Subject: Hand-sensing flying ball for next season

Hello all,

We sell gadgets online to ages 14 and up. We want a small indoor flying ball: it hangs under spinning blades, senses a hand or the floor by infrared from up to about 30 cm, and lifts itself away. There is no remote. The ball should glitter like cut glass, with lamps inside. We expect to sell 300,000 a year.

It will hit walls, fingers and floors, and most of our returns on flying toys are snapped rotors. It should survive falls of 1.5 m onto a hard floor, and a 1 m drop in its box. If someone holds a rotor, the drive must cut out by itself. Our mailer tray takes 160 mm across the blades and 130 mm in height. Keep it under 30 g, so that it does no harm when it hits someone.

Our shipping approvals cover single 3.7 V lithium cells tested to UN 38.3, so please stay with one. We will advertise 0.11 hours of hover per charge, at 2.5 W. It must recharge within an hour from any 5 V USB port, using the lead we already stock, which ends in a micro-USB B plug of 6.85 by 1.8 mm.

The toy has to leave the factory at 3.20 dollars or less, without the box and lead. At that price we can replace a faulty one without asking for it back.

The maker is a toy moulder with a hand-assembly line. They have no ultrasonic welder and won't use wet glue. Nobody on the line has time to trim or balance each toy, so it must fly straight as assembled.

Regards,
Product manager

## Design

**What 2.5 W can lift**

Hover power decides most of this toy. At the brief's limits, 30 g under a 160 mm rotor, the ideal power is 0.294 N × 2.5 m/s of downwash = 0.73 W. I expect about 50 % from small moulded blades, 85 % from the gears and 55 % from a cheap brushed motor, or 23 % in all. That makes 3.1 W, which is too much. So 30 g is a ceiling and not a goal, and I design for 24 g.

The rotors should be as large as the tray sensibly allows. I choose 142 mm, which leaves 9 mm at each side. The ideal power is then 0.59 W, and the cell gives 2.5 W. At 100 mm across, the same 24 g would need 3.6 W.

At 3.7 V, 2.5 W is 0.68 A. A 75 mAh pouch cell lasts 75/680 = 0.11 h. It weighs 2.2 g and measures about 5 × 14 × 20 mm.

**Two rotors from one motor**

A single rotor is cheapest, but its torque of about 4.5 mN m would spin the ball. With 17 g inside a 25 mm radius, the inertia is at most 1.1 × 10⁻⁵ kg m², and the first turn takes under 0.2 s. Four small rotors would need four motors and a gyro, which the price rules out. I take two rotors on one mast, turning opposite ways.

Two motors would also need a gyro, or trimming on the line, to keep their torques equal. One motor geared equally to both rotors keeps their speeds equal, needs neither, and saves 2.65 g. The small difference in torque that remains only turns the ball slowly.

The motor is a 7 × 16 mm coreless one with a free speed of 46,000 rpm. The rotors hover at about 2,500 rpm, so a ratio near 10 puts the motor close to half its free speed. In one stage that would take a 98-tooth wheel, 29 mm across at module 0.3, on each shaft. The motor would then stand 16 mm from the mast, and above gears at mid-height its top would pierce the shell. Two stages, 28/10 × 35/10, give 9.8. The pinion drives one transfer gear, which drives an equal one. Each then drives its own 35-tooth output gear, so the ratios match and the directions are opposite. The second transfer gear is the first turned over, which saves a mould.

The motor must give 4.5/(9.8 × 0.85) = 0.54 mN m. Its continuous rating is worth 4.6 mN m at the rotors, so there is almost no margin. It has to be ordered to turn clockwise, seen from the shaft's end; the other way would push the ball down.

The lower rotor sits on a 2 mm stainless tube with a 0.2 mm wall, and the upper one on a 1.5 mm spring-steel shaft inside it. The tube runs in the frame's neck and, by its gear's journal, in the gear case's roof. The shaft runs in the tube and on a 1 mm toe in the gear cover. Ground flats carry the torque, and the press fits only hold the lift. Pinion and output gears are acetal and the transfer gears nylon, because unlike plastics run better together. Among the meshes, the one like pair is where the two transfer gears meet. It carries 0.64 mN m / 4.2 mm = 0.15 N, in grease.

**Staying upright without electronics**

Each rotor has a weighted bar that teeters above it. When the ball tips, the spinning bar tends to keep its plane, and two links turn the blades' grip to correct the lean. I put a bar on both rotors, so that all of the lift is steered. The bars lead their blades by 48°. The upper bar's stops at 13.5° allow 10° of blade pitch, and the lower bar's at 18° allow 13°.

The lower bar must pass under the upper blades. The rotors are 32 mm apart, and the bar's arms drop 2 mm to the weights. At its stop, a weight's top is about 61.7 mm above the ball's centre. The upper blade's trailing edge hangs at about 65.8 mm there, so 4 mm remains while the upper bar is level. With both bars at their stops I estimate 2 mm, and a blade that is folded well back can still brush a weight. The leaflet must say: start it upright, with the blades spread. That doesn't cover a blade knocked back in flight, so this stays open: the rotors must move further apart, or the lower bar's stops come in.

**Blades that get hit**

A blade tip moves at 319 rad/s × 71 mm = 23 m/s on a full cell. A fixed blade could snap or bend the mast, so each blade swings on a post and folds back by 90°. A lug stops it 8.5° ahead of straight. At that speed, 0.5 g at a radius of 40 mm pulls outward with 2 N and straightens it. Blades are polypropylene, 0.7 mm thick, which bends rather than cracks. Grips, caps and bars are nylon, for toughness. Hubs and links are acetal, which slides and springs well.

**The ball**

At this volume every plastic piece is injection moulded, with 0.6° of draft on the deep walls. The shells are clear ABS, which is tougher than polystyrene and cheaper than polycarbonate. Flat facets, twenty to a ring, give the glitter. The wall is 0.9 mm: 4π × 24.4² × 0.9 mm³ is already 7 g. With no welder and no glue, the halves have a lapped seam, three pins and two screws.

A black nylon frame holds motor, gears and neck. The motor stands on one side and the cell is taped on the other. Those two alone shift the centre of mass by only 0.3 mm sideways and 0.6 mm forward.

The 0.8 mm board stands in the seam's plane below the gears, on two of the shell's pins. It carries the micro-USB socket, the slide switch, the lamps, and an infrared emitter and receiver that look down. A black silicone sleeve keeps the emitter's direct light off the receiver. The switch's lever ends inside the facets, so the ball lands on its shell. Five wires, two from the motor and three from the cell, run through two clips on the gear case to the board. None crosses a turning joint.

**Building and opening it**

The lower head is built complete with the tube, which then goes down through the frame's neck and gets its gear from below. The transfer gears, the oiled inner shaft and the cover follow. The upper hub is pressed on with an anvil against the shaft's toe, through a hole in the cover. The board and this core are laid in the right shell, the wires are soldered from above, and the left shell is screwed on. Two screws open the ball again for the cell or board. The rotor heads aren't meant to be opened by the buyer.

**Against the brief**

- Tray: met. 142 mm across the blades; 114 mm high, or 117 mm with the upper bar at its stop.
- Under 30 g: met, but the design mass of 24 g isn't secure. Shells 9, frame and gears 2.6, motor 2.7, cell 2.2, board 1.8, shafts 1.7 and heads 6.6 add up to about 27 g.
- 2.5 W and 0.11 h: missed at these 27 g. By my estimated efficiencies 24 g only just reaches it, with all 75 mAh going to the motor; at 27 g power rises by (27/24)^1.5 to 3.0 W, hover falls to about 5.6 minutes, and the motor runs some 10 % over its rating. The shells are the first place to save. Before release, 3 g must come out of them and the rotor heads, at some cost in strength when the ball falls, and the hover must be timed on a full cell. The current of lamps and sensor, and the charge left at cut-off, have to be worked out too, and call for further saving. The model doesn't have this saving yet: it still has the heavier shells and heads.
- Lift: to be tested. I estimate 1.3 to 1.4 times 24 g on a full cell, and less as it drains.
- Recharge within an hour: 75 mAh at 138 mA is 33 minutes, about 40 with the taper; to be tested. "Any port" isn't shown: the toy draws 0.15 A, and a USB 2.0 port owes only 0.1 A to a device that doesn't register. The charger must be turned down to about 85 mA to fit that. The cell then takes 53 minutes before the taper, so the hour must be timed.
- Stocked lead: to be tested. The micro-USB B socket suits the plug, but its mouth lies a little over 1 mm inside the ball's face, so the plug may not seat fully. Its grip must be measured, and the shells recessed round the socket if it strikes them.
- Glitter, with lamps inside: to be judged on first samples. The facets and four lamps on the board serve it.
- Single 3.7 V cell: met. UN 38.3 depends on the supplier's certificate.
- Sensing at 30 cm, and cut-out when a rotor is held: to be tested. The board senses the motor's current for the cut-out.
- Falls, boxed drop, and hits on walls and fingers: to be tested, with the lightened shells and heads. The mast is the piece I worry about when the ball lands on its head. The fall brings 0.027 × 9.81 × 1.5 = 0.4 J; I must work out whether the mast takes its share unbent, and thicken tube or shaft if not.
- No welding or wet glue: met by screws, press fits, snaps and tape.
- No trimming: equal gearing serves it, but straight flight as assembled is to be tested.
- 3.20 dollars: not costed; it needs the maker's and suppliers' prices. One brushed motor, no gyro, the shared transfer gear, grip and link, and clear ABS serve it.

design.py (build123d, millimetres) builds the pieces and their assembly, and ends with product, the parts list, where each made piece names the folder of its shop programs. Its other words: bodies: what moves as one, the first standing still; joins: how the copies of a body hold; joints: a tree, each at 0 in the pose drawn; holds_by: the pair that keeps a setting, or hand, or load; stops: copies that meet at the end of a range; loops: pins that close a linkage; couples: gears, screws, belts and cables; cables: drawn only; order: each copy with the way it comes from, and how far; show: about six seconds of the product at work; stands: false if it is held, hung or bolted down; yearly: how many are made in a year; spec: the ratings, loads, sizes and flows of such a product; drives: what moves each axis; balances: it walks, flies, swims or balances; tolerances: datums, sizes and fits that matter, by piece. Part 1 of 2:

FILE: design.py
"""Infrared induction flying ball: one motor, two coaxial rotors with stabiliser bars, a clear faceted ball."""
import math

from build123d import *


# Ball frame: origin at the ball's centre, Z up the mast, X across the seam, -Y the front.
BALL_R = 25
DRAFT = 0.6
LEAD_IN = 0.3
PRESS = 0.04  # moulded bores are this much under the knurled steel that is pressed into them
TUBE_PRESS = 0.06  # and this much under the tube, which is too thin for a knurl
SHAFT_PRESS = 0.05  # and under the inner shaft, whose flats carry torque but not the lift
SEAT_BAND, TUBE_BAND = 0.032, 0.013  # each way, on the seats of tube and shaft and on the tube, so that no pair is loose
GUIDE = 0.05  # play in a hub's bore beyond its press seat
PLAY = 0.15  # between two mouldings, on the diameter
FLOAT = 0.1  # at each thrust face, and round drawn wire or tube
WALL = 0.95

# Shells and board are drawn flat on the seam: x to the front (to the rear on the right half), y up, z away from the seam.
FACETS = 20  # in each ring
FACET_SLANTS = [7, 23, 38, 50, 60, 74]  # of each ring, from the seam
FACET_R = 24.8  # the flats' distance from the centre
SHELL_WALL = 0.9
LAP_R, LAP_T, LAP_H = 24.35, 0.6, 0.8  # the left half's tongue, which lies in a rebate of the right one
POLE_Z, BUTTON_D, BUTTON_H = 25, 3.4, 0.3  # each fan of facets ends in a flat with a button
VENTS = [(27, 5), (46, 4), (65, 3)]  # angle from the top, diameter
POST_Y, POST_D, POST_FOOT_D, POST_STEP = 14.3, 4.4, 5.2, 8
POST_RIB_W, POST_RIB_T, POST_RIB_Z = 6.6, 0.6, 5  # ribs along the left posts
SPIGOT_D = 2.8
WELL_D, WELL_FLOOR = 2.9, 2.2  # for the screw's head
SHELL_SCREW, SHELL_SCREW_L, SHELL_PILOT, SHELL_CLEAR = 1.4, 6, 1.1, 1.6
STAY_D, STAY_PIN, STAY_PIN_L, STAY_HOLE = 3.6, 2, 2.4, 2.2
BOARD_STAYS = [(17, -11.5), (-19, -9.7)]
TOP_STAY = (-4.6, 20.2)
STAY_WEB, RIM_REST_R = 5, 22

# Board and what stands on its edge; angles run from the bottom toward the front
BOARD_R, BOARD_TOP, BOARD_T, BOARD_CORNER = 23.5, -7.5, 0.8, 1
USB_ANGLE, USB_R = 26, 20.4
USB_W, USB_H, USB_BACK, USB_MOUTH = 7.5, 2.45, 1.6, 3.4  # micro-USB B receptacle
USB_PEGS, USB_PEG_HOLE = [(-2.5, 1.46), (2.5, 1.46)], 0.85
USB_LEGS, USB_LEG_SLOT = [(-3.5, -1.24), (3.5, -1.24)], (1.3, 0.6)
SWITCH_ANGLE, SWITCH_R = -18, 20.25
SWITCH_L, SWITCH_W, SWITCH_H, SWITCH_PITCH = 8.6, 4.4, 4.5, 2
SWITCH_LEGS, SWITCH_LEG_HOLE = [(-4.1, 0), (4.1, 0)], 1.5
LEVER_L, LEVER_X, LEVER_Y, SWITCH_TRAVEL = 2, 2, 1.5, 2  # the lever ends inside the facets, so that the ball lands on its shell
NAIL_ROOM = 1.5  # round the lever, in the shell's notch
EMITTER_AT, EMITTER_UP, EMITTER_D, EMITTER_L = (-15, -11.6), 2.2, 3, 3.8  # its dome ends inside the shell
HOLDER_FRONT, HOLDER_BACK = 2.8, 1.2  # the black holder covers the emitter's flange and back, and stands on the board
SLEEVE_D, SLEEVE_BORE, SLEEVE_L = 3.7, 2.7, 6  # stretched over the emitter, it keeps direct light off the receiver
RECEIVER_AT, RECEIVER_LENS = (0, -17), 4.8
LEAD_PITCH, LEAD_W, LEAD_HOLE = 2.54, 0.5, 0.9
WIRE_D, WIRE_HOLE = 0.7, 0.8
WIRE_PADS = {name: (4.4 + 2.4 * k, -9.5) for k, name in enumerate(("cell minus", "thermistor", "cell plus", "motor plus", "motor minus"))}

# Gear train, 28/10 x 35/10 = 9.8 to 1 on both shafts; teeth, pins, journals and thrust faces run in light silicone grease
MODULE, PRESSURE_ANGLE, SHIFT, BACKLASH = 0.3, 20, 0.45, 0.08  # the backlash bears 0.1 of error in the centres
ADDENDUM, SMALL_ADDENDUM, DEDENDUM = 1.1, 0.9, 1.45  # in modules: long teeth stay in mesh over the bearings' play
PINION_TEETH, WHEEL_TEETH, SMALL_TEETH, OUTPUT_TEETH = 10, 28, 10, 35
FACE, GEAR_MID, GEAR_STEP = 1.6, -1.7, 2  # the wheels' plane, and the output gears' above and below it
PINION_L, PINION_Z, PINION_HOLE = 3.7, -3.4, 4.2
TRANSFER_HUB, OUTPUT_HUB, THRUST_D, JOURNAL_D, JOURNAL_L = 2.2, 3, 4.2, 3.4, 3
WEB_RECESS, GEAR_RIM = 0.4, 0.8  # the recess evens the wall, and sinks the gate under the running faces
PIN_D, GEAR_PIN_L, PIN_CHAMFER = 1, 10.5, 0.15
MOTOR_D, MOTOR_L, MOTOR_SHAFT, MOTOR_SHAFT_L = 7, 16, 1, 5
MOTOR_R, MOTOR_ANGLE = 7.8, 238
MOTOR_PRESS = 0.1  # at the seat's foot, and twice that on its ribs

# Frame
CASE_WALL, TIP_GAP = 0.8, 0.3
CASE_HALF = 3.3  # half the gear room's height
COLUMN_D, SHOULDER_D, SHOULDER_Z = 5.3, 4.4, 23.75
COLLAR_D, COLLAR_Z = 3.3, 28.5
WINDOW_Z, BAND_Z, BAND_TOP = 3.5, 11, 13.5
EAR_T, EAR_W = 1.3, 5
CASE_SCREWS = [(10, 153), (7.1, 333)]  # radius and angle
SCREW, SCREW_L, PILOT, CLEAR, BOSS_D = 1.2, 4, 0.95, 1.4, 2.8
SHELF_X, SHELF_W, SHELF_TOP = 5.2, 7, 14.5  # the cell's wall
TAPE_T, TAPE_H = 0.5, 9
CELL_T, CELL_W, CELL_L, CELL_END, CELL_Y, CELL_Z = 5, 14, 20, 4, 1, 10
MOTOR_CLIP, CELL_CLIP = (12.2, 217), (7.7, 304)  # radius and angle of the clips that hold the leads
CLIP_BORE, CLIP_WALL, CLIP_H, CLIP_MOUTH = 1.7, 0.7, 2, 0.6

# Mast
TUBE_D, TUBE_WALL, TUBE_FOOT, TUBE_L = 2, 0.2, -0.5, 66  # it bears the inner shaft up to the upper hub, in spindle oil ISO VG 10: no grease in this long, narrow gap
SHAFT_D, SHAFT_FOOT, SHAFT_L = 1.5, -7, 83
TOE_D, TOE_L = 1, 2.1  # the shaft's journal in the gear cover
FLAT_AT, GEAR_FLAT_END, HUB_FLAT_L = 0.55, 5, 5.5  # the flats that drive gear and hub: from the axis, the foot and the top
KEY_L = 1.5  # a like flat opens the tube's foot for its gear's key
PIN_FLAT_AT = 0.9  # the lower bar's pins stand on two flats of the tube, and so lock the hub to it
HUB_SEAT_L, TUBE_GEAR_FOOT = 5, -1.2
LOWER_Z, UPPER_Z = 38, 70  # the grips' rocking axes

# Rotor heads: origin on the rocking axis, x along the blades
HUB_D, HUB_FOOT, HUB_TOP = 3.5, -3.8, 13
TRUNNION_D, TRUNNION_END, SADDLE = 1.5, 4.6, (3.6, 4, 1.7)
CHEEK_D, KNOB_D, KNOB_Z = 2.8, 4.2, 6
GRIP_L, GRIP_W, BULGE_L, BULGE_W, LAYER = 32, 6, 21, 8.8, 1.6
BLOCK_END, OPENING, RIM, TRAY, HEAD_SEAT = 8.6, 5.8, 0.95, 0.6, 2.3
GRIP_SCREW_X, BOSS_FOOT, PIVOT_X, PIVOT_D = 6.5, -2.4, 11.5, 2
LUG_X, SEAM = 13.4, 0.25
LINK_R, LINK_L, BALL_D, NECK_D = 8.4, 10.2, 2, 1.1
CUP_D, CUP_BACK, CUP_FACE = 3.7, 1.8, -1.1
SHANK_W, SHANK_TOP, SHANK_BLEND = 1.5, 0.5, 1.5
SEAT_D, CUP_BARB, CUP_SLIT = 2.1, 0.3, 0.7  # the slit frees the cup's outer jaw, which springs on the cup's back and catches the ball
PHASE = 48  # the bar leads the blades by this
BAR_R, WEIGHT_D, WEIGHT_H, WEIGHT_SIDE = 40, 7.6, 5.6, 3.4
WEIGHT_CORE_D, WEIGHT_CORE_TOP = 2.4, 1  # cored from below
YOKE_L, YOKE_W, YOKE_H, YOKE_GAP, YOKE_NOSE, YOKE_BELLY = 8.6, 7.2, 3.2, 5.1, 7.4, 2.5
ROD_D, ROD_TIP_D = 2.1, 1.7
ARCH_TOP = 8.3
BAR_PIN_D = 1.4  # one through the upper hub; two in the lower, as the mast passes between them
UPPER_TEETER = 13.5  # each way, for 10 degrees of blade pitch
LOWER_TEETER = 18
LOWER_DROP = 2  # the lower bar's arms bow down to the weights, which thus pass under the upper blades

# Blade: origin on its pivot, leading edge toward +y
EYE_R, NECK_LEAD, NECK_END = 2.7, 0.4, 4.6
GATE_FLAT = 0.5  # off the eye's inner end, so that the gate's stub clears the grip's block
BLADE_L, TWIST_END = 59.2, 10
BLADE_T = 0.7  # thick enough for the melt to reach the tip
SHOULDER_X, SHOULDER_LEAD, SHOULDER_TRAIL = 12.5, 4, -11.8
TIP_LEAD, TIP_TRAIL = 3.2, -6.5
CREST_Z, CREST_SLOPE, CAMBER = 2.4, 0.16, 0.0165  # the mean line at the leading edge, and its curve
DROOP = 2.4  # the leaf hangs by this angle
SWING_AHEAD, SWING_BACK = 8.5, 90

BALL_TURN = 16
LOWER_TURN, UPPER_TURN = -7, -34.5
LOWER_TILT, UPPER_TILT = LOWER_TEETER, -3.5
SWINGS = [-6, -13, 0, 0]  # lower right, lower left, upper right, upper left; ahead is positive


def sin(angle):
    return math.sin(math.radians(angle))


def cos(angle):
    return math.cos(math.radians(angle))


def polar(r, angle):
    return (r * cos(angle), r * sin(angle))


def corner(a, b, opposite):
    """The angle between sides a and b of a triangle."""
    return math.degrees(math.acos((a * a + b * b - opposite * opposite) / (2 * a * b)))


def lean(height):
    """What the draft takes off a wall over this height."""
    return abs(height) * sin(DRAFT) / cos(DRAFT)


OUTPUT_CENTRES = MODULE * (SMALL_TEETH + OUTPUT_TEETH) / 2
FIRST_ANGLE = MOTOR_ANGLE - corner(MOTOR_R, OUTPUT_CENTRES, MODULE * ((PINION_TEETH + WHEEL_TEETH) / 2 + SHIFT))
SECOND_ANGLE = FIRST_ANGLE - corner(OUTPUT_CENTRES, OUTPUT_CENTRES, MODULE * WHEEL_TEETH)
MOTOR_AT, FIRST_AT, SECOND_AT = polar(MOTOR_R, MOTOR_ANGLE), polar(OUTPUT_CENTRES, FIRST_ANGLE), polar(OUTPUT_CENTRES, SECOND_ANGLE)
CASE_SCREW_AT = [polar(*place) for place in CASE_SCREWS]
CEILING, FLOOR = GEAR_MID + CASE_HALF, GEAR_MID - CASE_HALF
ROOF = CEILING + CASE_WALL
GEAR_PIN_FOOT = FLOOR - CASE_WALL
SPACER_H = CASE_HALF - FACE / 2 - 2 * FLOAT  # the bosses behind the transfer wheels
WHEEL_ROOM = MODULE * (WHEEL_TEETH + 2 * ADDENDUM) + 2 * TIP_GAP
GEAR_ROOMS = [((0, 0), MODULE * (OUTPUT_TEETH + 2 * (ADDENDUM - SHIFT)) + 2 * TIP_GAP), (FIRST_AT, WHEEL_ROOM), (SECOND_AT, WHEEL_ROOM), (MOTOR_AT, MOTOR_D)]
SHAFT_END = SHAFT_FOOT + SHAFT_L - UPPER_Z  # in the upper hub
CHEEK_W = YOKE_GAP - 2 * FLOAT
BAR_PIN_L = YOKE_W / 2 - PIN_FLAT_AT
PIN_FLAT_Z, PIN_FLAT_L = LOWER_Z + LINK_L - TUBE_FOOT, BAR_PIN_D + FLOAT  # along the tube
WEIGHT_NEAR = BAR_R - WEIGHT_D / 2
MOTOR_CLIP_AT, CELL_CLIP_AT = polar(*MOTOR_CLIP), polar(*CELL_CLIP)
USB_PLACE = Rot(0, 0, USB_ANGLE) * Pos(0, -USB_R)
SWITCH_PLACE = Rot(0, 0, SWITCH_ANGLE) * Pos(0, -SWITCH_R)
UP = (Align.CENTER, Align.CENTER, Align.MIN)


def round_bar(d, z0, z1, at=(0, 0), end_d=None, mode=Mode.ADD):
    """A round from z0 to z1, d across at z0 and end_d at z1."""
    low, high = (d, end_d or d) if z0 < z1 else (end_d or d, d)
    with Locations((*at, min(z0, z1))):
        if end_d:
            Cone(low / 2, high / 2, abs(z1 - z0), align=UP, mode=mode)
        else:
            Cylinder(d / 2, abs(z1 - z0), align=UP, mode=mode)


def drafted(d, z0, z1, at=(0, 0), mode=Mode.ADD):
    """A round that is d across at z0 and widens toward z1 by the draft."""
    round_bar(d, z0, z1, at, d + 2 * lean(z1 - z0), mode)


def bore(d, mouth, bottom, at=(0, 0), lead_in=LEAD_IN):
    """A plain hole with a lead-in at its mouth."""
    round_bar(d, mouth, bottom, at, mode=Mode.SUBTRACT)
    round_bar(d + lead_in, mouth, mouth + math.copysign(lead_in, bottom - mouth), at, d, Mode.SUBTRACT)


def peg(d, root, tip, at):
    """A round with a chamfered tip."""
    edge = tip + math.copysign(LEAD_IN, root - tip)
    round_bar(d, root, edge, at)
    round_bar(d, edge, tip, at, d - 2 * LEAD_IN)


# ---------------------------------------------------------------- shells

def faceted_dome(distance):
    """Half a ball of staggered rings of flats, which meet in hexagons and end in a fan."""
    with BuildPart() as dome:
        for ring, slant in enumerate(FACET_SLANTS):
            for z in (0, distance + POLE_Z - FACET_R):
                with BuildSketch(Plane.XY.offset(z)):
                    RegularPolygon((distance - z * sin(slant)) / cos(slant), FACETS, major_radius=False, rotation=(ring + 1) * 180 / FACETS)
            loft(ruled=True, mode=Mode.INTERSECT if ring else Mode.ADD)
    return dome.part


def seam_plate(r0, z0, r1, z1):
    """A plate with the seam's outline; its flats lie r0 from the centre at z0, and r1 at z1."""
    with BuildPart() as plate:
        for r, z in ((r0, z0), (r1, z1)):
            with BuildSketch(Plane.XY.offset(z)):
                RegularPolygon(r, FACETS, major_radius=False, rotation=180 / FACETS)
        loft(ruled=True)
    return plate.part


def seam_tongue():
    """The left half's tongue, tapered to lead in, with the band that roots it in the wall; it stops short of mast and vents."""
    root = 4
    with BuildPart() as tongue:
        add(seam_plate(LAP_R - FLOAT, -LAP_H, LAP_R, 0))
        add(seam_plate(LAP_R, 0, LAP_R - 0.3, root))
        add(seam_plate(LAP_R - LAP_T, -LAP_H, LAP_R - LAP_T - lean(root + LAP_H), root), mode=Mode.SUBTRACT)
        for angle, d in [(0, SHOULDER_D)] + VENTS:
            add(seam_notch(Rot(0, 0, 180 - angle), d + 0.6, root + 1, 0.5), mode=Mode.SUBTRACT)
    return tongue.part


def seam_notch(place, width, depth, radius):
    """An opening in the rim, cut outward along the place's -y."""
    with BuildPart() as notch:
        with BuildSketch(Plane(place * Pos(0, -10) * Rot(90, 0, 0))):
            Polygon((-width / 2 - lean(2 * depth), -depth), (width / 2 + lean(2 * depth), -depth), (width / 2, depth), (-width / 2, depth), align=None)
        extrude(amount=BALL_R)
        fillet(notch.edges().group_by(Axis.Z)[-1].sort_by(SortBy.LENGTH)[-2:], radius)
    return notch.part


def shell_blank(front):
    """The faceted half with the mast's hole and the vents; front is +1 on the left half, -1 on the right."""
    with BuildPart() as blank:
        add(faceted_dome(FACET_R))
        add(faceted_dome(FACET_R - SHELL_WALL), mode=Mode.SUBTRACT)
        round_bar(BUTTON_D, POLE_Z, POLE_Z + BUTTON_H, end_d=BUTTON_D - 3 * BUTTON_H)
        for angle, d in [(0, COLLAR_D + PLAY)] + VENTS:
            with Locations(Rot(0, 0, -front * angle) * Pos(0, BALL_R) * Rot(90, 0, 0)):
                Cylinder(d / 2, 6, mode=Mode.SUBTRACT)
    return blank.part


def screw_wells():
    with BuildPart() as wells:
        for x in (-POST_Y, POST_Y):
            drafted(WELL_D, WELL_FLOOR, POST_STEP + WALL, (x, 0))
            drafted(POST_FOOT_D - 2 * WALL, POST_STEP + WALL, BALL_R, (x, 0))
    return wells.part


def stay_web(at):
    """A rib from here out to the wall: it ties a board stay against the charging plug's push, or backs the board's rim."""
    return upright_wall(STAY_WEB, SHELL_WALL, BALL_R, BOARD_T / 2, Pos(at) * Rot(0, 0, math.degrees(math.atan2(at[1], at[0]))) * Pos(STAY_WEB / 2, 0))


def make_left_shell():
    stays = list(zip(BOARD_STAYS + [TOP_STAY], (BOARD_T / 2, BOARD_T / 2, 0)))
    with BuildPart() as posts:
        for x in (-POST_Y, POST_Y):
            drafted(POST_D, EAR_T / 2, POST_STEP, (x, 0))
            drafted(POST_FOOT_D, POST_STEP, BALL_R, (x, 0))
            add(upright_wall(POST_RIB_W, POST_RIB_T, BALL_R, POST_RIB_Z, Pos(x, 0) * Rot(0, 0, 90)))
        for at, z in stays:
            drafted(STAY_D, z, BALL_R, at)
        for at in BOARD_STAYS + [polar(RIM_REST_R, (SWITCH_ANGLE + USB_ANGLE) / 2 - 90)]:
            add(stay_web(at))
        Sphere(FACET_R - 0.15, mode=Mode.INTERSECT)
    with BuildPart() as shell:
        add(shell_blank(1))
        add(seam_tongue())
        add(seam_notch(Rot(0, 0, USB_ANGLE), USB_W + 0.8, BOARD_T / 2 + USB_H + 0.6, 1), mode=Mode.SUBTRACT)
        add(seam_notch(Rot(0, 0, SWITCH_ANGLE), LEVER_X + SWITCH_TRAVEL + 2 * NAIL_ROOM, (BOARD_T + SWITCH_W + LEVER_Y) / 2 + NAIL_ROOM, 2), mode=Mode.SUBTRACT)
        add(seam_notch(Pos(EMITTER_AT[0], 0), SLEEVE_D + 0.4, BOARD_T / 2 + EMITTER_UP + SLEEVE_D / 2 + 0.2, SLEEVE_D / 2), mode=Mode.SUBTRACT)
        add(posts.part)
        for at, z in stays:
            bore(STAY_PIN + PLAY, z, STAY_PIN_L + LEAD_IN, at)
        add(screw_wells(), mode=Mode.SUBTRACT)
        for x in (-POST_Y, POST_Y):
            round_bar(SHELL_CLEAR, 0, WELL_FLOOR, (x, 0), mode=Mode.SUBTRACT)
    return shell.part


def post_cores():
    with BuildPart() as cores:
        for x in (-POST_Y, POST_Y):
            drafted(POST_D - 2 * WALL, SHELL_SCREW_L - WELL_FLOOR + 2 * WALL, BALL_R, (x, 0))
    return cores.part


def make_right_shell():
    stays = [(-x, y) for x, y in BOARD_STAYS + [TOP_STAY]]
    with BuildPart() as posts:
        for x in (-POST_Y, POST_Y):
            drafted(POST_D, EAR_T / 2, BALL_R, (x, 0))
        for at, z in zip(stays, (BOARD_T / 2, BOARD_T / 2, 0)):
            drafted(STAY_D, z, BALL_R, at)
        for at in stays[:2] + [polar(RIM_REST_R, -90 - angle) for angle in (SWITCH_ANGLE, USB_ANGLE)]:
            add(stay_web(at))
        Sphere(FACET_R - 0.15, mode=Mode.INTERSECT)
    with BuildPart() as shell:
        add(shell_blank(-1))
        add(seam_plate(LAP_R + PLAY / 2, 0, LAP_R, LAP_H + FLOAT), mode=Mode.SUBTRACT)
        add(seam_notch(Pos(-RECEIVER_AT[0], 0), 4.4, BOARD_T / 2 + RECEIVER_LENS + 2.2, 2), mode=Mode.SUBTRACT)  # the receiver looks through it
        add(posts.part)
        for x in (-POST_Y, POST_Y):
            peg(SPIGOT_D, EAR_T / 2, -EAR_T / 2, (x, 0))  # carries the frame's ear
            bore(SHELL_PILOT, -EAR_T / 2, SHELL_SCREW_L - WELL_FLOOR + WALL, (x, 0))
        for at in stays:  # pins that find the board and the other half
            peg(STAY_PIN, BOARD_T, -STAY_PIN_L, at)
        add(post_cores(), mode=Mode.SUBTRACT)
    return shell.part


# ---------------------------------------------------------------- frame and gears

def gear_room():
    """What the core leaves free under the frame's roof."""
    with BuildPart() as room:
        for at, d in GEAR_ROOMS:
            drafted(d, CEILING, FLOOR, at)
    return room.part


def upright_wall(length, thickness, z0, z1, place):
    """A drafted wall along the place's x, of that size at its top z1."""
    with BuildPart() as wall:
        for z, more in ((z0, 2 * lean(z1 - z0)), (z1, 0)):
            with BuildSketch(Plane(place).offset(z)):
                Rectangle(length + more, thickness + more)
        loft(ruled=True)
    return wall.part


def motor_seat():
    """A drafted bore that grips the can at its foot, and higher up by three crush ribs."""
    with BuildPart() as seat:
        drafted(MOTOR_D - MOTOR_PRESS, ROOF, BAND_TOP, MOTOR_AT)
        with BuildSketch(Plane.XY.offset(ROOF)):
            with Locations(MOTOR_AT), PolarLocations(MOTOR_D / 2 - MOTOR_PRESS, 3, -90):
                Rectangle(CASE_WALL, 0.6, align=(Align.MIN, Align.CENTER))
        extrude(amount=BAND_TOP - ROOF, mode=Mode.SUBTRACT)
        round_bar(MOTOR_D - 3 * MOTOR_PRESS, BAND_TOP - LEAD_IN, BAND_TOP, MOTOR_AT, MOTOR_D + 0.5)
    return seat.part


def motor_window():
    with BuildPart() as window:
        for y, more in ((0, 0), (-BALL_R, 2 * lean(BALL_R))):
            with BuildSketch(Plane.XZ.offset(-MOTOR_AT[1] - y)):
                with Locations((MOTOR_AT[0], (WINDOW_Z + BAND_Z) / 2)):
                    Rectangle(MOTOR_D + 4 * CASE_WALL + more, BAND_Z - WINDOW_Z + more)
        loft(ruled=True)
    return window.part


def lead_clip(radius, angle):
    """An open ring on the gear case, into which the leads are pressed from outside."""
    with BuildPart() as clip:
        with BuildSketch(Plane(Location((*polar(radius, angle), FLOOR), (0, 0, angle)))):
            Circle(CLIP_BORE / 2 + CLIP_WALL)
            Circle(CLIP_BORE / 2, mode=Mode.SUBTRACT)
            Polygon((0, -0.1), (CLIP_BORE, -CLIP_MOUTH + 0.1), (CLIP_BORE, CLIP_MOUTH - 0.1), (0, 0.1), align=None, mode=Mode.SUBTRACT)
        extrude(amount=CLIP_H)
    return clip.part


def make_frame():
    with BuildPart() as frame:
        for at, d in GEAR_ROOMS[:3]:  # gear case
            drafted(d + 2 * CASE_WALL, ROOF, FLOOR, at)
        drafted(MOTOR_D + 2 * CASE_WALL + 0.1, BAND_TOP, FLOOR, MOTOR_AT)  # motor sleeve
        for at in CASE_SCREW_AT:
            drafted(BOSS_D, ROOF, FLOOR, at)
        for side in (-1, 1):  # ears that the shells' posts clamp
            add(upright_wall(POST_Y + EAR_W / 2 - 5, EAR_T - 2 * lean(ROOF), FLOOR, ROOF, Rot(0, 0, 90 * side) * Pos((POST_Y + EAR_W / 2 + 5) / 2, 0)))
        for place in (MOTOR_CLIP, CELL_CLIP):
            add(lead_clip(*place))
        round_bar(COLUMN_D, ROOF, SHOULDER_Z, end_d=SHOULDER_D)  # its shoulder carries the shells in flight
        drafted(COLLAR_D - 2 * lean(COLLAR_Z - SHOULDER_Z), COLLAR_Z, SHOULDER_Z)
        add(upright_wall(MOTOR_R, 2.6, ROOF, BAND_TOP, Rot(0, 0, MOTOR_ANGLE) * Pos(MOTOR_R / 2, 0)))
        add(upright_wall(SHELF_W, CASE_WALL, ROOF, SHELF_TOP, Pos(SHELF_X - CASE_WALL / 2 - lean(SHELF_TOP - CELL_Z), 0) * Rot(0, 0, 90)))
        add(upright_wall(SHELF_X - CASE_WALL / 2, CASE_WALL, ROOF, SHELF_TOP, Pos((SHELF_X - CASE_WALL / 2) / 2, 0)))
        for at in (FIRST_AT, SECOND_AT):
            round_bar(BOSS_D, ROOF, GEAR_PIN_FOOT + GEAR_PIN_L + CASE_WALL, at)
        add(gear_room(), mode=Mode.SUBTRACT)
        round_bar(TRANSFER_HUB, CEILING, CEILING - SPACER_H, SECOND_AT)
        for at, mouth in ((FIRST_AT, CEILING), (SECOND_AT, CEILING - SPACER_H)):
            bore(PIN_D - PRESS, mouth, GEAR_PIN_FOOT + GEAR_PIN_L, at)
        for at in CASE_SCREW_AT:
            bore(PILOT, FLOOR, FLOOR + SCREW_L, at)
        bore(JOURNAL_D + PLAY, CEILING, CEILING + JOURNAL_L + LEAD_IN)  # lower bearing of the tube
        round_bar(JOURNAL_D, CEILING, SHOULDER_Z - CASE_WALL, end_d=2.6, mode=Mode.SUBTRACT)
        drafted(TUBE_D + FLOAT, COLLAR_Z, SHOULDER_Z - CASE_WALL, mode=Mode.SUBTRACT)  # upper bearing
        add(motor_seat(), mode=Mode.SUBTRACT)
        round_bar(PINION_HOLE, CEILING, ROOF, MOTOR_AT, mode=Mode.SUBTRACT)  # the pinion passes
        add(motor_window(), mode=Mode.SUBTRACT)
        with BuildSketch(Plane.YZ):
            for y in (-POST_Y, POST_Y):
                r = (SPIGOT_D + PLAY) / 2
                with Locations((y, 0)):
                    Circle(r)
                    Polygon((-r, 0), (-r - lean(FLOOR), FLOOR), (r + lean(FLOOR), FLOOR), (r, 0), align=None)
        extrude(amount=EAR_T, both=True, mode=Mode.SUBTRACT)
    return frame.part


def make_gear_cover():
    with BuildPart() as cover:
        with BuildSketch(Plane.XY.offset(FLOOR)):
            for at, d in GEAR_ROOMS + [(at, BOSS_D - 2 * CASE_WALL) for at in CASE_SCREW_AT]:
                with Locations(at):
                    Circle(d / 2 + CASE_WALL + lean(ROOF - FLOOR))
        extrude(amount=-CASE_WALL)
        round_bar(TOE_D + 2 * CASE_WALL, FLOOR, SHAFT_FOOT)
        bore(TOE_D + FLOAT, FLOOR, SHAFT_FOOT)  # foot bearing of the inner shaft, open for the press's anvil
        round_bar(TRANSFER_HUB, FLOOR, FLOOR + SPACER_H, FIRST_AT)
        for at, mouth in ((FIRST_AT, FLOOR + SPACER_H), (SECOND_AT, FLOOR)):
            bore(PIN_D + FLOAT, mouth, FLOOR - CASE_WALL, at)  # the gear pins locate the cover
        for at in CASE_SCREW_AT:
            round_bar(CLEAR, FLOOR, FLOOR - CASE_WALL, at, mode=Mode.SUBTRACT)
    return cover.part


def root_radius(teeth, shift=0):
    return MODULE * (teeth / 2 + shift - DEDENDUM)


def toothed(teeth, shift=0):
    """An involute gear's outline, with a tooth on +x; under the base circle its flanks run radially."""
    pitch_r = MODULE * teeth / 2
    base_r, root_r, tip_r = pitch_r * cos(PRESSURE_ANGLE), root_radius(teeth, shift), pitch_r + MODULE * (shift + (SMALL_ADDENDUM if shift > 0 else ADDENDUM))
    involute = lambda r: math.tan(a := math.acos(min(base_r / r, 1))) - a
    thickness = MODULE * (math.pi / 2 + 2 * shift * sin(PRESSURE_ANGLE) / cos(PRESSURE_ANGLE)) - BACKLASH / 2
    half = lambda r: math.degrees(thickness / (2 * pitch_r) + involute(pitch_r) - involute(r))
    flank = [base_r + (tip_r - base_r) * k / 4 for k in range(5)]
    with BuildSketch() as outline:
        with BuildLine():
            for k in range(teeth):
                a, step = 360 * k / teeth, 360 / teeth
                for side in (-1, 1):
                    Line(*[polar(r, a + side * half(r)) for r in (root_r, base_r)])
                    Spline([polar(r, a + side * half(r)) for r in flank])
                Line(polar(tip_r, a - half(tip_r)), polar(tip_r, a + half(tip_r)))
                Line(polar(root_r, a + half(root_r)), polar(root_r, a + step - half(root_r)))
        make_face()
    return outline.sketch


def recess_diameter(teeth, shift=0):
    return 2 * (root_radius(teeth, shift) - GEAR_RIM)


def wheel(teeth, shift=0):
    """A toothed disc about z = 0, its underside recessed inside the rim."""
    with BuildPart() as disc:
        extrude(toothed(teeth, shift), FACE / 2, both=True)
        drafted(recess_diameter(teeth, shift), WEB_RECESS - FACE / 2, -FACE / 2, mode=Mode.SUBTRACT)
    return disc.part


def flatted_seat(z0, z1):
    """The room for the inner shaft where its flat, toward +y, drives a moulding."""
    with BuildPart() as seat:
        with BuildSketch(Plane.XY.offset(z0)):
            Circle((SHAFT_D - SHAFT_PRESS) / 2)
            with Locations((0, FLAT_AT - SHAFT_PRESS / 2)):
                Rectangle(SHAFT_D, SHAFT_D, align=(Align.CENTER, Align.MIN), mode=Mode.SUBTRACT)
        extrude(amount=z1 - z0)
    return seat.part


def make_pinion():
    with BuildPart() as pinion:
        extrude(toothed(PINION_TEETH, SHIFT), PINION_L, dir=(0, 0, 1))
        bore(MOTOR_SHAFT - PRESS, PINION_L, ROOF - MOTOR_SHAFT_L - PINION_Z)  # its floor stops on the shaft's end
    return pinion.part


def make_transfer_gear():
    foot, end = -FACE / 2 - FLOAT, CASE_HALF - FLOAT
    with BuildPart() as gear:
        add(wheel(WHEEL_TEETH))
        extrude(toothed(SMALL_TEETH, SHIFT), end - FLOAT, dir=(0, 0, 1))
        round_bar(TRANSFER_HUB, foot, end)
        round_bar(PIN_D + FLOAT, foot, end, mode=Mode.SUBTRACT)
    return gear.part


def make_tube_gear():
    foot, ledge, shoulder = [z - GEAR_MID - GEAR_STEP for z in (TUBE_GEAR_FOOT, TUBE_FOOT, CEILING - FLOAT)]
    with BuildPart() as gear:
        add(wheel(OUTPUT_TEETH, -SHIFT))
        round_bar(OUTPUT_HUB, foot, 0)
        round_bar(THRUST_D, 0, shoulder)  # pulls against the frame's roof in flight
        round_bar(JOURNAL_D, shoulder, shoulder + JOURNAL_L)
        bore(TUBE_D - TUBE_PRESS, shoulder + JOURNAL_L, ledge)  # its ledge stops on the tube's end
        with Locations((0, FLAT_AT, ledge)):  # key
            Box(TUBE_D, TUBE_D / 2 - FLAT_AT, KEY_L - FLOAT, align=(Align.CENTER, Align.MIN, Align.MIN))
        bore(SHAFT_D + FLOAT, foot, ledge + KEY_L)  # middle bearing of the inner shaft
    return gear.part


def make_shaft_gear():
    foot, top = GEAR_STEP - CASE_HALF + FLOAT, TUBE_GEAR_FOOT - FLOAT - GEAR_MID + GEAR_STEP
    with BuildPart() as gear:
        add(wheel(OUTPUT_TEETH, -SHIFT))
        round_bar(OUTPUT_HUB, foot, top)  # pulls against the tube gear in flight
        bore(SHAFT_D - SHAFT_PRESS, top, SHAFT_FOOT + GEAR_FLAT_END - GEAR_MID + GEAR_STEP)  # stops on the flat's shoulder
        add(flatted_seat(foot, top), mode=Mode.SUBTRACT)
    return gear.part


def make_outer_shaft():
    with BuildPart() as tube:
        Cylinder(TUBE_D / 2, TUBE_L, align=UP)
        Cylinder(TUBE_D / 2 - TUBE_WALL, TUBE_L, align=UP, mode=Mode.SUBTRACT)
        with Locations((0, FLAT_AT)):
            Box(TUBE_D, TUBE_D, KEY_L, align=(Align.CENTER, Align.MIN, Align.MIN), mode=Mode.SUBTRACT)
        with Locations((0, 0, PIN_FLAT_Z)), PolarLocations(PIN_FLAT_AT, 2, 90):
            Box(TUBE_D, TUBE_D, PIN_FLAT_L, align=(Align.MIN, Align.CENTER, Align.CENTER), mode=Mode.SUBTRACT)
    return tube.part


def make_inner_shaft():
    with BuildPart() as shaft:
        with BuildSketch(Plane.XZ):
            r, toe_r = SHAFT_D / 2, TOE_D / 2
            Polygon((0, 0), (toe_r - PIN_CHAMFER, 0), (toe_r, PIN_CHAMFER), (toe_r, TOE_L), (r, TOE_L + r - toe_r), (r, SHAFT_L - LEAD_IN), (r - LEAD_IN, SHAFT_L), (0, SHAFT_L), align=None)
        revolve(axis=Axis.Z)
        for z, length in ((0, GEAR_FLAT_END), (SHAFT_L - HUB_FLAT_L, HUB_FLAT_L)):
            with Locations((0, FLAT_AT, z)):
                Box(SHAFT_D, SHAFT_D, length, align=(Align.CENTER, Align.MIN, Align.MIN), mode=Mode.SUBTRACT)
    return shaft.part


def plain_pin(d, length):
    with BuildPart() as pin:
        Cylinder(d / 2, length, align=UP)
        chamfer(pin.edges().filter_by(GeomType.CIRCLE), PIN_CHAMFER)
    return pin.part


def make_gear_pin():
    return plain_pin(PIN_D, GEAR_PIN_L)


def make_bar_pin():
    """Knurled in the lower hub's cheek; its end at z = 0 stops on a flat of the tube."""
    return plain_pin(BAR_PIN_D, BAR_PIN_L)


def make_through_pin():
    """Knurled in the upper hub; the bar turns on both its ends."""
    return plain_pin(BAR_PIN_D, YOKE_W)


# ---------------------------------------------------------------- rotor heads

def hub_blank(top, hand):
    """A hub in its bar's frame: the cheeks lie along y, the trunnions under the blades. hand: +1 turns counter-clockwise."""
    with BuildPart() as hub:
        round_bar(HUB_D, HUB_FOOT, top)
        chamfer(hub.edges().filter_by(GeomType.CIRCLE), 0.2)
        with Locations(Location((0, 0, LINK_L), (90, 0, 0))):
            Cylinder(CHEEK_D / 2, CHEEK_W)
            Cylinder((BAR_PIN_D - PRESS) / 2, CHEEK_W, mode=Mode.SUBTRACT)
        mouths = hub.edges().filter_by(GeomType.CIRCLE).filter_by(lambda edge: abs(2 * edge.radius - BAR_PIN_D + PRESS) < 0.01)
        chamfer(mouths, 0.1)
        with Locations(Rot(0, 0, -hand * PHASE) * Rot(0, 90, 0)):
            Cylinder(TRUNNION_D / 2, 2 * TRUNNION_END)
        Box(*SADDLE)  # fills the corners at the trunnions' roots, so that they leave the mould
    return hub.part


def lower_hub_seat():
    with BuildPart() as seat:
        round_bar(TUBE_D - TUBE_PRESS, HUB_FOOT, HUB_FOOT + HUB_SEAT_L)
        round_bar(TUBE_D + LEAD_IN, HUB_FOOT, HUB_FOOT + LEAD_IN, end_d=TUBE_D - TUBE_PRESS)
    return seat.part


def make_lower_hub():
    with BuildPart() as hub:
        add(hub_blank(HUB_TOP, 1))
        add(lower_hub_seat(), mode=Mode.SUBTRACT)
        round_bar(TUBE_D + GUIDE, HUB_FOOT + HUB_SEAT_L, HUB_TOP, mode=Mode.SUBTRACT)
    return hub.part


def upper_hub_seat():
    """A guide with a lead-in at each end, then the flatted seat, whose floor stops on the shaft's end."""
    guide_end = SHAFT_END - HUB_FLAT_L + FLOAT
    with BuildPart() as seat:
        round_bar(SHAFT_D + LEAD_IN, HUB_FOOT, HUB_FOOT + LEAD_IN, end_d=SHAFT_D + GUIDE)
        round_bar(SHAFT_D + GUIDE, HUB_FOOT, guide_end)
        round_bar(SHAFT_D + GUIDE, guide_end, SHAFT_END - HUB_SEAT_L, end_d=TOE_D)
        add(flatted_seat(guide_end, SHAFT_END))
    return seat.part


def make_upper_hub():
    with BuildPart() as hub:
        add(hub_blank(LINK_L + YOKE_H / 2, -1))
        with Locations(Location((0, 0, KNOB_Z), (90, 0, 0))):
            Cylinder(KNOB_D / 2, HUB_D + 0.2)
            Cylinder(PIN_D / 2, KNOB_D, mode=Mode.SUBTRACT)  # shows the shaft's end when it is home
        add(upper_hub_seat(), mode=Mode.SUBTRACT)
    return hub.part


def grip_outline(inset=0):
    with BuildSketch() as outline:
        SlotOverall(GRIP_L - 2 * inset, GRIP_W - 2 * inset)
        Ellipse(BULGE_L / 2 - inset, BULGE_W / 2 - inset)
    return outline.sketch


def ball_stud(root):
    """A stud along +z from the radius root, with its ball at the links' radius."""
    with BuildPart() as stud:
        with BuildSketch(Plane.XZ):
            with BuildLine():
                neck = LINK_R - math.sqrt(BALL_D ** 2 - NECK_D ** 2) / 2
                Polyline((0, LINK_R + BALL_D / 2), (0, root), (0.95, root), (NECK_D / 2, neck - 0.5), (NECK_D / 2, neck))
                ThreePointArc((NECK_D / 2, neck), (BALL_D / 2, LINK_R), (0, LINK_R + BALL_D / 2))
            make_face()
        revolve(axis=Axis.Z)
    return stud.part


def trunnion_slot():
    with BuildPart() as slot:
        with BuildSketch(Plane.YZ):
            with Locations((0, LAYER)):
                SlotCenterToCenter(2 * LAYER, TRUNNION_D + PLAY, rotation=90)
        extrude(amount=TRUNNION_END + FLOAT, both=True)
    return slot.part


def make_grip():
    with BuildPart() as grip:
        extrude(grip_outline(), -LAYER)
        chamfer(grip.edges().group_by(Axis.Z)[0], 0.4)
        with BuildSketch():  # the block between the blade roots, which stops them when folded
            add(grip_outline())
            Rectangle(2 * BLOCK_END, BULGE_W + 1, mode=Mode.INTERSECT)
        extrude(amount=LAYER)
        chamfer(grip.edges().group_by(Axis.Z)[-1].filter_by(GeomType.ELLIPSE), SEAM)  # the seam under the cap
        with BuildSketch():  # gussets of the studs
            Polygon((2.8, 4), (0.5, 6.4), (-0.5, 6.4), (-2.8, 4), (-2.8, -4), (-0.5, -6.4), (0.5, -6.4), (2.8, -4), align=None)
        extrude(amount=WALL / 2, both=True)
        for side in (-1, 1):
            add(ball_stud(BULGE_W / 2 - 0.4), rotation=(90 * side, 0, 0))
            round_bar(PIVOT_D, 0, 2 * LAYER - TRAY, (side * PIVOT_X, 0))
            round_bar(BOSS_D + 0.2, -LAYER, BOSS_FOOT, (side * GRIP_SCREW_X, 0), BOSS_D - 0.5)
            bore(PILOT, LAYER, BOSS_FOOT, (side * GRIP_SCREW_X, 0))
        round_bar(OPENING, -LAYER, LAYER, mode=Mode.SUBTRACT)
        add(trunnion_slot(), mode=Mode.SUBTRACT)
    return grip.part


def blade_stop(hand):
    """The plan of the lug at a cap's tip, against which the blade's neck lies when it swings ahead."""
    with BuildSketch() as lug:
        add(grip_outline())
        with Locations((LUG_X, 0)):
            Rectangle(GRIP_W, GRIP_W, align=(Align.MIN, Align.CENTER), mode=Mode.INTERSECT)
        with Locations(Location((PIVOT_X, 0), hand * SWING_AHEAD)):
            Circle(EYE_R + 2 * FLOAT, mode=Mode.SUBTRACT)
            with Locations((0, hand * (NECK_LEAD + GRIP_W / 2))):
                Rectangle(GRIP_L, GRIP_W, mode=Mode.INTERSECT)
    return lug.sketch


def grip_cap(hand):
    top, tongue_end = 2 * LAYER, TRUNNION_END - FLOAT
    with BuildPart() as cap:
        with BuildSketch(Plane.XY.offset(LAYER)):
            add(grip_outline())
        extrude(amount=LAYER)
        with BuildSketch(Plane.XY.offset(top)):  # a tray on each side
            add(grip_outline(RIM))
            Circle(OPENING / 2 + RIM, mode=Mode.SUBTRACT)
        extrude(amount=-TRAY, mode=Mode.SUBTRACT)
        with BuildSketch(Plane.XY.offset(LAYER)):  # tongues shut the trunnions in
            Rectangle(2 * tongue_end, TRUNNION_D)
        extrude(amount=(TRUNNION_D + PLAY) / 2 - LAYER)
        with BuildSketch(Plane.XY.offset(LAYER)):
            with PolarLocations(0, 2):
                add(blade_stop(hand))
        extrude(amount=FLOAT - LAYER)
        round_bar(OPENING, 0, top, mode=Mode.SUBTRACT)
        for side in (-1, 1):
            bore(PIVOT_D + PLAY, LAYER, top, (side * PIVOT_X, 0))
            round_bar(CLEAR, LAYER, top, (side * GRIP_SCREW_X, 0), mode=Mode.SUBTRACT)
            round_bar(2 * SCREW + 0.2, HEAD_SEAT, top, (side * GRIP_SCREW_X, 0), mode=Mode.SUBTRACT)
    return cap.part


def make_lower_cap():
    return grip_cap(1)


def make_upper_cap():
    return grip_cap(-1)


BLADE_CHORD = [-14, -9, -4, 1, 6]
BLADE_STATIONS = [NECK_END + (TWIST_END - NECK_END) * k / 4 for k in range(5)]


def blade_line(x, face):
    """Points across the blade at x: face +1 on its back, -1 on its underside, 0 on its mean line."""
    t = (x - NECK_END) / (TWIST_END - NECK_END)
    blend, points = t * t * (3 - 2 * t), []
    for y in BLADE_CHORD:
        aft = y - SHOULDER_LEAD
        z = CREST_Z + CREST_SLOPE * aft - CAMBER * aft * aft + face * BLADE_T / 2 * math.hypot(1, CREST_SLOPE - 2 * CAMBER * aft)
        flat = LAYER / 2 + face * (LAYER / 2 - FLOAT)
        points.append((y, flat + blend * (z - flat)))
    return points


def make_lower_blade():
    neck_trail = BLOCK_END - PIVOT_X
    corners = [(0, NECK_LEAD, 0), (NECK_END, NECK_LEAD, 0.4), (NECK_END + 0.8, SHOULDER_LEAD, 2.5), (BLADE_L - 0.8, TIP_LEAD, 1.5), (BLADE_L, TIP_TRAIL, 2.5),
               (SHOULDER_X, SHOULDER_TRAIL, 3), (NECK_END + 2.4, neck_trail, 4), (1.5, neck_trail, 0), (0, 0.1 - EYE_R, 0)]
    with BuildPart() as blade:
        for x in BLADE_STATIONS:  # the flat root twists into the cambered leaf
            with BuildSketch(Plane.YZ.offset(x)):
                with BuildLine():
                    back, under = blade_line(x, 1), blade_line(x, -1)
                    Spline(back)
                    Line(back[-1], under[-1])
                    Spline(under[::-1])
                    Line(under[0], back[0])
                make_face()
        loft()
        extrude(blade.faces().sort_by(Axis.X)[-1], BLADE_L, dir=(cos(DROOP), 0, -sin(DROOP)))
        with Locations((NECK_END, (BLADE_CHORD[0] + BLADE_CHORD[-1]) / 2, LAYER / 2)):
            Box(2 * NECK_END, BLADE_CHORD[-1] - BLADE_CHORD[0], LAYER - 2 * FLOAT, align=(Align.MAX, Align.CENTER, Align.CENTER))
        with BuildSketch() as plan:
            Polygon(*[(x, y) for x, y, _ in corners[::-1]], align=None)
            for x, y, radius in corners:
                if radius:
                    fillet(plan.vertices().sort_by_distance((x, y))[0], radius)
            Circle(EYE_R)
            with Locations((GATE_FLAT - EYE_R, 0)):
                Rectangle(EYE_R, 2 * EYE_R, align=(Align.MAX, Align.CENTER), mode=Mode.SUBTRACT)
            Circle(PIVOT_D / 2 + FLOAT, mode=Mode.SUBTRACT)
        extrude(amount=10, both=True, mode=Mode.INTERSECT)
    return blade.part


def make_upper_blade():
    with BuildPart() as blade:
        add(mirror(make_lower_blade(), Plane.XZ, mode=Mode.PRIVATE))
    return blade.part


def yoke_stop(teeter):
    """Where the yoke's window ends, so that it meets the hub at full teeter."""
    return (HUB_D / 2 + YOKE_H / 2 * sin(teeter)) / cos(teeter)


def bar_blank(hand, teeter, drop=0):
    """A stabiliser bar along x that teeters about y; its weights hang lower than the pivot by drop."""
    side_r, side_z = WEIGHT_D / 2 - lean(WEIGHT_H), WEIGHT_SIDE / 2
    rise = WEIGHT_H / 2 - side_z
    crown = (side_r ** 2 + rise ** 2) / (2 * rise)
    rod = Location((YOKE_NOSE, 0, 0), (0, math.degrees(math.atan2(drop, WEIGHT_NEAR - YOKE_NOSE)), 0)) * Pos(-0.5, 0)
    rod_l = BAR_R - YOKE_NOSE
    with BuildPart() as arm:
        for x, width, height in ((YOKE_L / 2, YOKE_W, YOKE_H), (YOKE_NOSE, 2.9, ROD_D + 0.1)):
            with BuildSketch(Plane.YZ.offset(x)):
                RectangleRounded(width, height, 0.4)
        loft(ruled=True)
        with Locations(rod * Rot(0, 90, 0)):
            Cone(ROD_D / 2, ROD_TIP_D / 2, rod_l, align=UP)
        with BuildSketch(Plane(rod)):  # flanges along the rod
            Polygon((0, -1.4), (rod_l, -1.1), (rod_l, 1.1), (0, 1.4), align=None)
        extrude(amount=WALL / 2, both=True)
        with BuildSketch(Plane.XZ.shift_origin((0, 0, -drop))) as weight:
            with BuildLine():
                RadiusArc((BAR_R, -WEIGHT_H / 2), (BAR_R + side_r, -side_z), -crown)
                Polyline((BAR_R + side_r, -side_z), (BAR_R + WEIGHT_D / 2, 0), (BAR_R + side_r, side_z))
                RadiusArc((BAR_R + side_r, side_z), (BAR_R, WEIGHT_H / 2), -crown)
                Line((BAR_R, WEIGHT_H / 2), (BAR_R, -WEIGHT_H / 2))
            make_face()
            fillet([v for v in weight.vertices() if abs(abs(v.Y) - side_z) < 0.01], 0.6)
        revolve(axis=Axis((BAR_R, 0, 0), (0, 0, 1)))
        drafted(WEIGHT_CORE_D, WEIGHT_CORE_TOP - drop, -WEIGHT_H / 2 - drop, (BAR_R, 0), Mode.SUBTRACT)
        add(Rot(0, 0, -hand * PHASE) * Rot(-90 * hand, 0, 0) * ball_stud(YOKE_L / 2))
    with BuildPart() as bar:
        with BuildSketch(Plane.YZ):
            RectangleRounded(YOKE_W, YOKE_H, 0.4)
        extrude(amount=YOKE_L / 2, both=True)
        with BuildSketch(Plane.XZ.offset(YOKE_GAP / 2), Plane.XZ.offset(-YOKE_W / 2)) as belly:  # the sides deepen under the pivot
            Polygon((-YOKE_GAP / 2, 0), (-YOKE_GAP / 2, -YOKE_H / 3), (0, -YOKE_BELLY), (YOKE_GAP / 2, -YOKE_H / 3), (YOKE_GAP / 2, 0), align=None)
            fillet(belly.vertices().sort_by(Axis.Y)[0], 2)
        extrude(amount=(YOKE_W - YOKE_GAP) / 2)
        with PolarLocations(0, 2):
            add(arm.part)
        with BuildSketch():
            RectangleRounded(2 * yoke_stop(teeter), YOKE_GAP, 0.5)
        extrude(amount=YOKE_H, both=True, mode=Mode.SUBTRACT)
        Cylinder((BAR_PIN_D + PLAY) / 2, YOKE_W, rotation=(90, 0, 0), mode=Mode.SUBTRACT)
    return bar.part


def make_lower_bar():
    return bar_blank(1, LOWER_TEETER, LOWER_DROP)


def arch_outline(half, foot, top, tip):
    """A pointed arch: it leans in a little up to its springing, and ends in a round tip."""
    spring = (half - 0.05, 3.8)
    with BuildSketch() as outline:
        with BuildLine():
            Polyline((0, top), (0, foot), (half, foot), spring)
            flank = RadiusArc(spring, (tip, top - 0.45 * tip), -7)
            RadiusArc(flank @ 1, (0, top), -1.3 * tip)
        make_face()
        mirror(about=Plane.YZ)
    return outline.sketch


def arch_inside():
    return arch_outline(YOKE_GAP / 2, 0, ARCH_TOP - 1.1, 0.6)


def make_upper_bar():
    foot = YOKE_H / 2 - 0.5
    with BuildPart() as arch:
        with BuildSketch(Plane.YZ):
            add(arch_outline(YOKE_W / 2 - 0.02, foot, ARCH_TOP, 1.1))
            add(arch_inside(), mode=Mode.SUBTRACT)
        extrude(amount=2, both=True)
        with BuildSketch(Plane.XZ):
            Polygon((-1.1, foot), (1.1, foot), (0.7, ARCH_TOP + 0.5), (-0.7, ARCH_TOP + 0.5), align=None)
        extrude(amount=YOKE_W, both=True, mode=Mode.INTERSECT)
    with BuildPart() as bar:
        add(bar_blank(-1, UPPER_TEETER))
        add(arch.part)
    return bar.part


def cup_socket():
    """The hollow of a link's cup, open toward -z: a seat for the ball, a barb with its lead-in on the jaw toward -y, and the slit."""
    r = SEAT_D / 2
    barb_y = CUP_BARB - r
    barb_z = -math.sqrt(r ** 2 - barb_y ** 2)
    with BuildPart() as socket:
        round_bar(SEAT_D, CUP_FACE, 0)
        with BuildSketch(Plane.YZ):
            Polygon((barb_y - 0.2, CUP_FACE), (r, CUP_FACE), (r, 0), (barb_y, 0), (barb_y, barb_z), align=None)
        extrude(amount=SEAT_D, both=True, mode=Mode.INTERSECT)
        Sphere(r)
        with BuildSketch(Plane.YZ):
            RectangleRounded(CUP_SLIT, 2 * (r + FLOAT) + 0.1, 0.2)
            with Locations((0, CUP_FACE)):
                Rectangle(CUP_SLIT, SEAT_D)
        extrude(amount=CUP_D, both=True)
    return socket.part

def make_pitch_link():
    """Lies along y, with its cups open toward -z; they are widest at their faces, where the mould parts."""
    waist = CUP_D / 2 - lean(2 * CUP_FACE)
    with BuildPart() as cup:
        with BuildSketch(Plane.XZ):
            with BuildLine():
                Polyline((1, CUP_BACK), (0, CUP_BACK), (0, CUP_FACE), (CUP_D / 2, CUP_FACE), (waist, 0))
                RadiusArc((waist, 0), (1, CUP_BACK), -2.8)
            make_face()
        revolve(axis=Axis.Z)
    with BuildPart() as link:
        with BuildSketch(Plane.XY.offset(CUP_FACE)) as shank:
            Rectangle(SHANK_W, LINK_L, align=(Align.CENTER, Align.MIN))
            with Locations((0, 0), (0, LINK_L)):
                Circle(CUP_D / 2 - 0.25)
            fillet([v for v in shank.vertices() if abs(abs(v.X) - SHANK_W / 2) < 0.01], SHANK_BLEND)
        extrude(amount=SHANK_TOP - CUP_FACE)
        chamfer(link.edges().group_by(Axis.Z)[-1], 0.25)
        with Locations(Pos(0, 0), Location((0, LINK_L), 180)):
            add(cup.part)
            add(cup_socket(), mode=Mode.SUBTRACT)
    return link.part


# ---------------------------------------------------------------- electrics

EMITTER_HOLES = [(EMITTER_AT[0] + side * LEAD_PITCH / 2, EMITTER_AT[1]) for side in (-1, 1)]
RECEIVER_HOLES = [(RECEIVER_AT[0] - k * LEAD_PITCH, RECEIVER_AT[1]) for k in (-1, 0, 1)]  # output, ground, supply: left to right, facing the lens
SWITCH_PINS = [(k * SWITCH_PITCH, 0) for k in (-1, 0, 1)]


def board_outline():
    with BuildSketch() as outline:
        Circle(BOARD_R)
        with Locations((0, BOARD_TOP)):
            Rectangle(2 * BALL_R, BALL_R, align=(Align.CENTER, Align.MAX), mode=Mode.INTERSECT)
        fillet(outline.vertices().group_by(Axis.Y)[-1], BOARD_CORNER)
    return outline.sketch


def make_board():
    with BuildPart() as board:
        with BuildSketch():
            add(board_outline())
            for places, d in ((BOARD_STAYS, STAY_HOLE), (EMITTER_HOLES + RECEIVER_HOLES, LEAD_HOLE), (WIRE_PADS.values(), WIRE_HOLE),
                              ([SWITCH_PLACE * Pos(at) for at in SWITCH_PINS], LEAD_HOLE), ([SWITCH_PLACE * Pos(at) for at in SWITCH_LEGS], SWITCH_LEG_HOLE),
                              ([USB_PLACE * Pos(at) for at in USB_PEGS], USB_PEG_HOLE)):
                with Locations(*places):
                    Circle(d / 2, mode=Mode.SUBTRACT)
            with Locations(*[USB_PLACE * Pos(at) for at in USB_LEGS]):
                SlotOverall(*USB_LEG_SLOT, rotation=90, mode=Mode.SUBTRACT)
        extrude(amount=BOARD_T)
    return board.part


def make_sleeve():
    with BuildPart() as sleeve:
        Cylinder(SLEEVE_D / 2, SLEEVE_L, align=UP)
        Cylinder(SLEEVE_BORE / 2, SLEEVE_L, align=UP, mode=Mode.SUBTRACT)  # as cut, before it is stretched
    return sleeve.part


def make_cell_tape():
    with BuildPart() as tape:
        with BuildSketch():
            RectangleRounded(SHELF_W, TAPE_H, 0.5)
        extrude(amount=TAPE_T)
    return tape.part


def make_cell():
    with BuildPart() as cell:
        with Locations((CELL_END / 2, 0)):
            Box(CELL_L - CELL_END, CELL_W, CELL_T, align=UP)
        fillet(cell.edges().filter_by(Axis.X), 1.3)
        fillet(cell.faces().sort_by(Axis.X)[-1].edges(), 0.6)
    return cell.part


def make_cell_end():
    with BuildPart() as end:
        with Locations(((CELL_END - CELL_L) / 2, 0)):
            Box(CELL_END, CELL_W, CELL_T, align=UP)
        fillet(end.edges().filter_by(Axis.X), 1.3)
        fillet(end.faces().sort_by(Axis.X)[0].edges(), 1)
    return end.part


def make_motor_can():
    with BuildPart() as can:
        round_bar(MOTOR_D, 0, -MOTOR_L)
        fillet(can.edges().group_by(Axis.Z)[-1], 0.4)
        round_bar(2.5, 0, 0.5)  # front bearing
        round_bar(MOTOR_D - 1, -MOTOR_L, 0.4 - MOTOR_L, mode=Mode.SUBTRACT)  # the brush cap lies inside the rim
        round_bar(MOTOR_SHAFT + 0.06, 0.5, 2 - MOTOR_L, mode=Mode.SUBTRACT)
    return can.part


def make_motor_shaft():
    with BuildPart() as shaft:
        round_bar(MOTOR_SHAFT, MOTOR_SHAFT_L, 3 - MOTOR_L)  # knurled under the pinion
        chamfer(shaft.edges().group_by(Axis.Z)[-1], 0.1)
    return shaft.part


def make_usb_socket():
    with BuildPart() as socket:
        with BuildSketch(Plane.XZ.offset(-USB_BACK)) as outside:
            Polygon((-2.9, 0), (2.9, 0), (USB_W / 2, 0.9), (USB_W / 2, USB_H), (-USB_W / 2, USB_H), (-USB_W / 2, 0.9), align=None)
            fillet(outside.vertices(), 0.4)
        extrude(amount=USB_BACK + USB_MOUTH)
        with BuildSketch(Plane.XZ.offset(USB_MOUTH)):  # micro-USB B mouth, 6.9 x 1.85, with its tongue
            Polygon((-2.7, 0.3), (2.7, 0.3), (3.45, 1.05), (3.45, 2.15), (-3.45, 2.15), (-3.45, 1.05), align=None)
            with Locations((0, 1.55)):
                Rectangle(5, 0.6, mode=Mode.SUBTRACT)
        extrude(amount=-3.5, mode=Mode.SUBTRACT)
        with Locations(*USB_PEGS):
            Box(0.6, 0.25, 2 * BOARD_T)
        with Locations(*[(x + math.copysign(0.1, x), y, 0.2) for x, y in USB_LEGS]):
            Box(0.25, 0.8, 2 * BOARD_T + 0.4)
    return socket.part


def make_switch_body():
    with BuildPart() as body:
        with Locations(Location((0, 0, SWITCH_W / 2), (90, 0, 0))):
            Box(SWITCH_L - 0.4, SWITCH_W - 0.4, SWITCH_H)
            with Locations((0, 0, 0.4)):
                Box(SWITCH_L, SWITCH_W, SWITCH_H - 0.8)  # steel frame
            with Locations((0, 0, SWITCH_H / 2)):
                Box(LEVER_X + SWITCH_TRAVEL, LEVER_Y + 0.2, 2, mode=Mode.SUBTRACT)
        with Locations(*[(x, y, -0.5) for x, y in SWITCH_PINS]):
            Box(0.6, 0.4, 2.2)
        with Locations(*[(x, y, -0.5) for x, y in SWITCH_LEGS]):  # the frame's legs take the finger's push
            Box(0.4, 1.2, 2.2)
    return body.part


def make_switch_lever():
    with BuildPart() as lever:
        with Locations(Location((-SWITCH_TRAVEL / 2, 0.95 - SWITCH_H / 2, SWITCH_W / 2), (90, 0, 0))):
            Box(LEVER_X, LEVER_Y, LEVER_L + 0.95, align=UP)
        with Locations(*[(x - SWITCH_TRAVEL / 2, -SWITCH_H / 2 - LEVER_L, SWITCH_W / 2) for x in (-LEVER_X / 5, LEVER_X / 5)]):  # ribbed for the nail
            Box(0.35, 0.6, LEVER_Y, mode=Mode.SUBTRACT)
    return lever.part


def make_emitter():
    """A 3 mm diode in a right-angle holder; it looks along -y."""
    with BuildPart() as diode:
        with Locations(Location((0, -HOLDER_FRONT, EMITTER_UP), (90, 0, 0))):
            Cylinder(EMITTER_D / 2, EMITTER_L, align=UP)
        fillet(diode.edges().sort_by(Axis.Y)[0], 1.4)
        with Locations((0, -HOLDER_FRONT)):
            Box(2 * EMITTER_UP, HOLDER_FRONT + HOLDER_BACK, 2 * EMITTER_UP, align=(Align.CENTER, Align.MIN, Align.MIN))
        with GridLocations(LEAD_PITCH, 0, 2, 1):
            Box(LEAD_W, LEAD_W, 4 * BOARD_T)
    return diode.part


def make_receiver():
    """Stands on its leads and looks along -y."""
    with BuildPart() as receiver:
        Box(5, 2.8, 6.95, align=UP)
        chamfer(receiver.edges().filter_by(Axis.Y).group_by(Axis.Z)[-1], 0.8)
        with Locations((0, -1.4, RECEIVER_LENS)):
            Sphere(2, arc_size1=0, rotation=(90, 0, 0), align=UP)
        with GridLocations(LEAD_PITCH, 0, 3, 1):
            Box(LEAD_W, 0.4, 4 * BOARD_T)
    return receiver.part


def tapping_screw(d, length):
    """Pan head with a cross recess; the origin is under the head."""
    head_r, head_h = 0.96 * d, 0.83 * d
    with BuildPart() as screw:
        with BuildSketch(Plane.XZ):
            Polygon((0, -length), (0.1 * d, -length), (d / 2, 0.8 * d - length), (d / 2, 0), (head_r, 0), (head_r, 0.57 * head_h), (0.65 * head_r, head_h), (0, head_h), align=None)
        revolve(axis=Axis.Z)
        with Locations((0, 0, head_h)):
            Box(d, 0.25 * d, head_h, mode=Mode.SUBTRACT)
            Box(0.25 * d, d, head_h, mode=Mode.SUBTRACT)
    return screw.part


# ---------------------------------------------------------------- places

def meshing(at, teeth, other_at, other_teeth, other_turn):
    """The turn at which a gear's gap faces the other gear's tooth."""
    line = math.degrees(math.atan2(at[1] - other_at[1], at[0] - other_at[0]))
    return line + 180 - (180 - (line - other_turn) * other_teeth) / teeth


def rock(tilt, hand):
    """The grip's angle that the links give for a tilt of the bar."""
    return math.degrees(math.asin(-hand * sin(PHASE) * sin(tilt)))


def point(place, x=0, y=0, z=0):
    return list((place * Pos(x, y, z)).position)


def way(place, x=0, y=0, z=0):
    return list((place * Pos(x, y, z)).position - place.position)
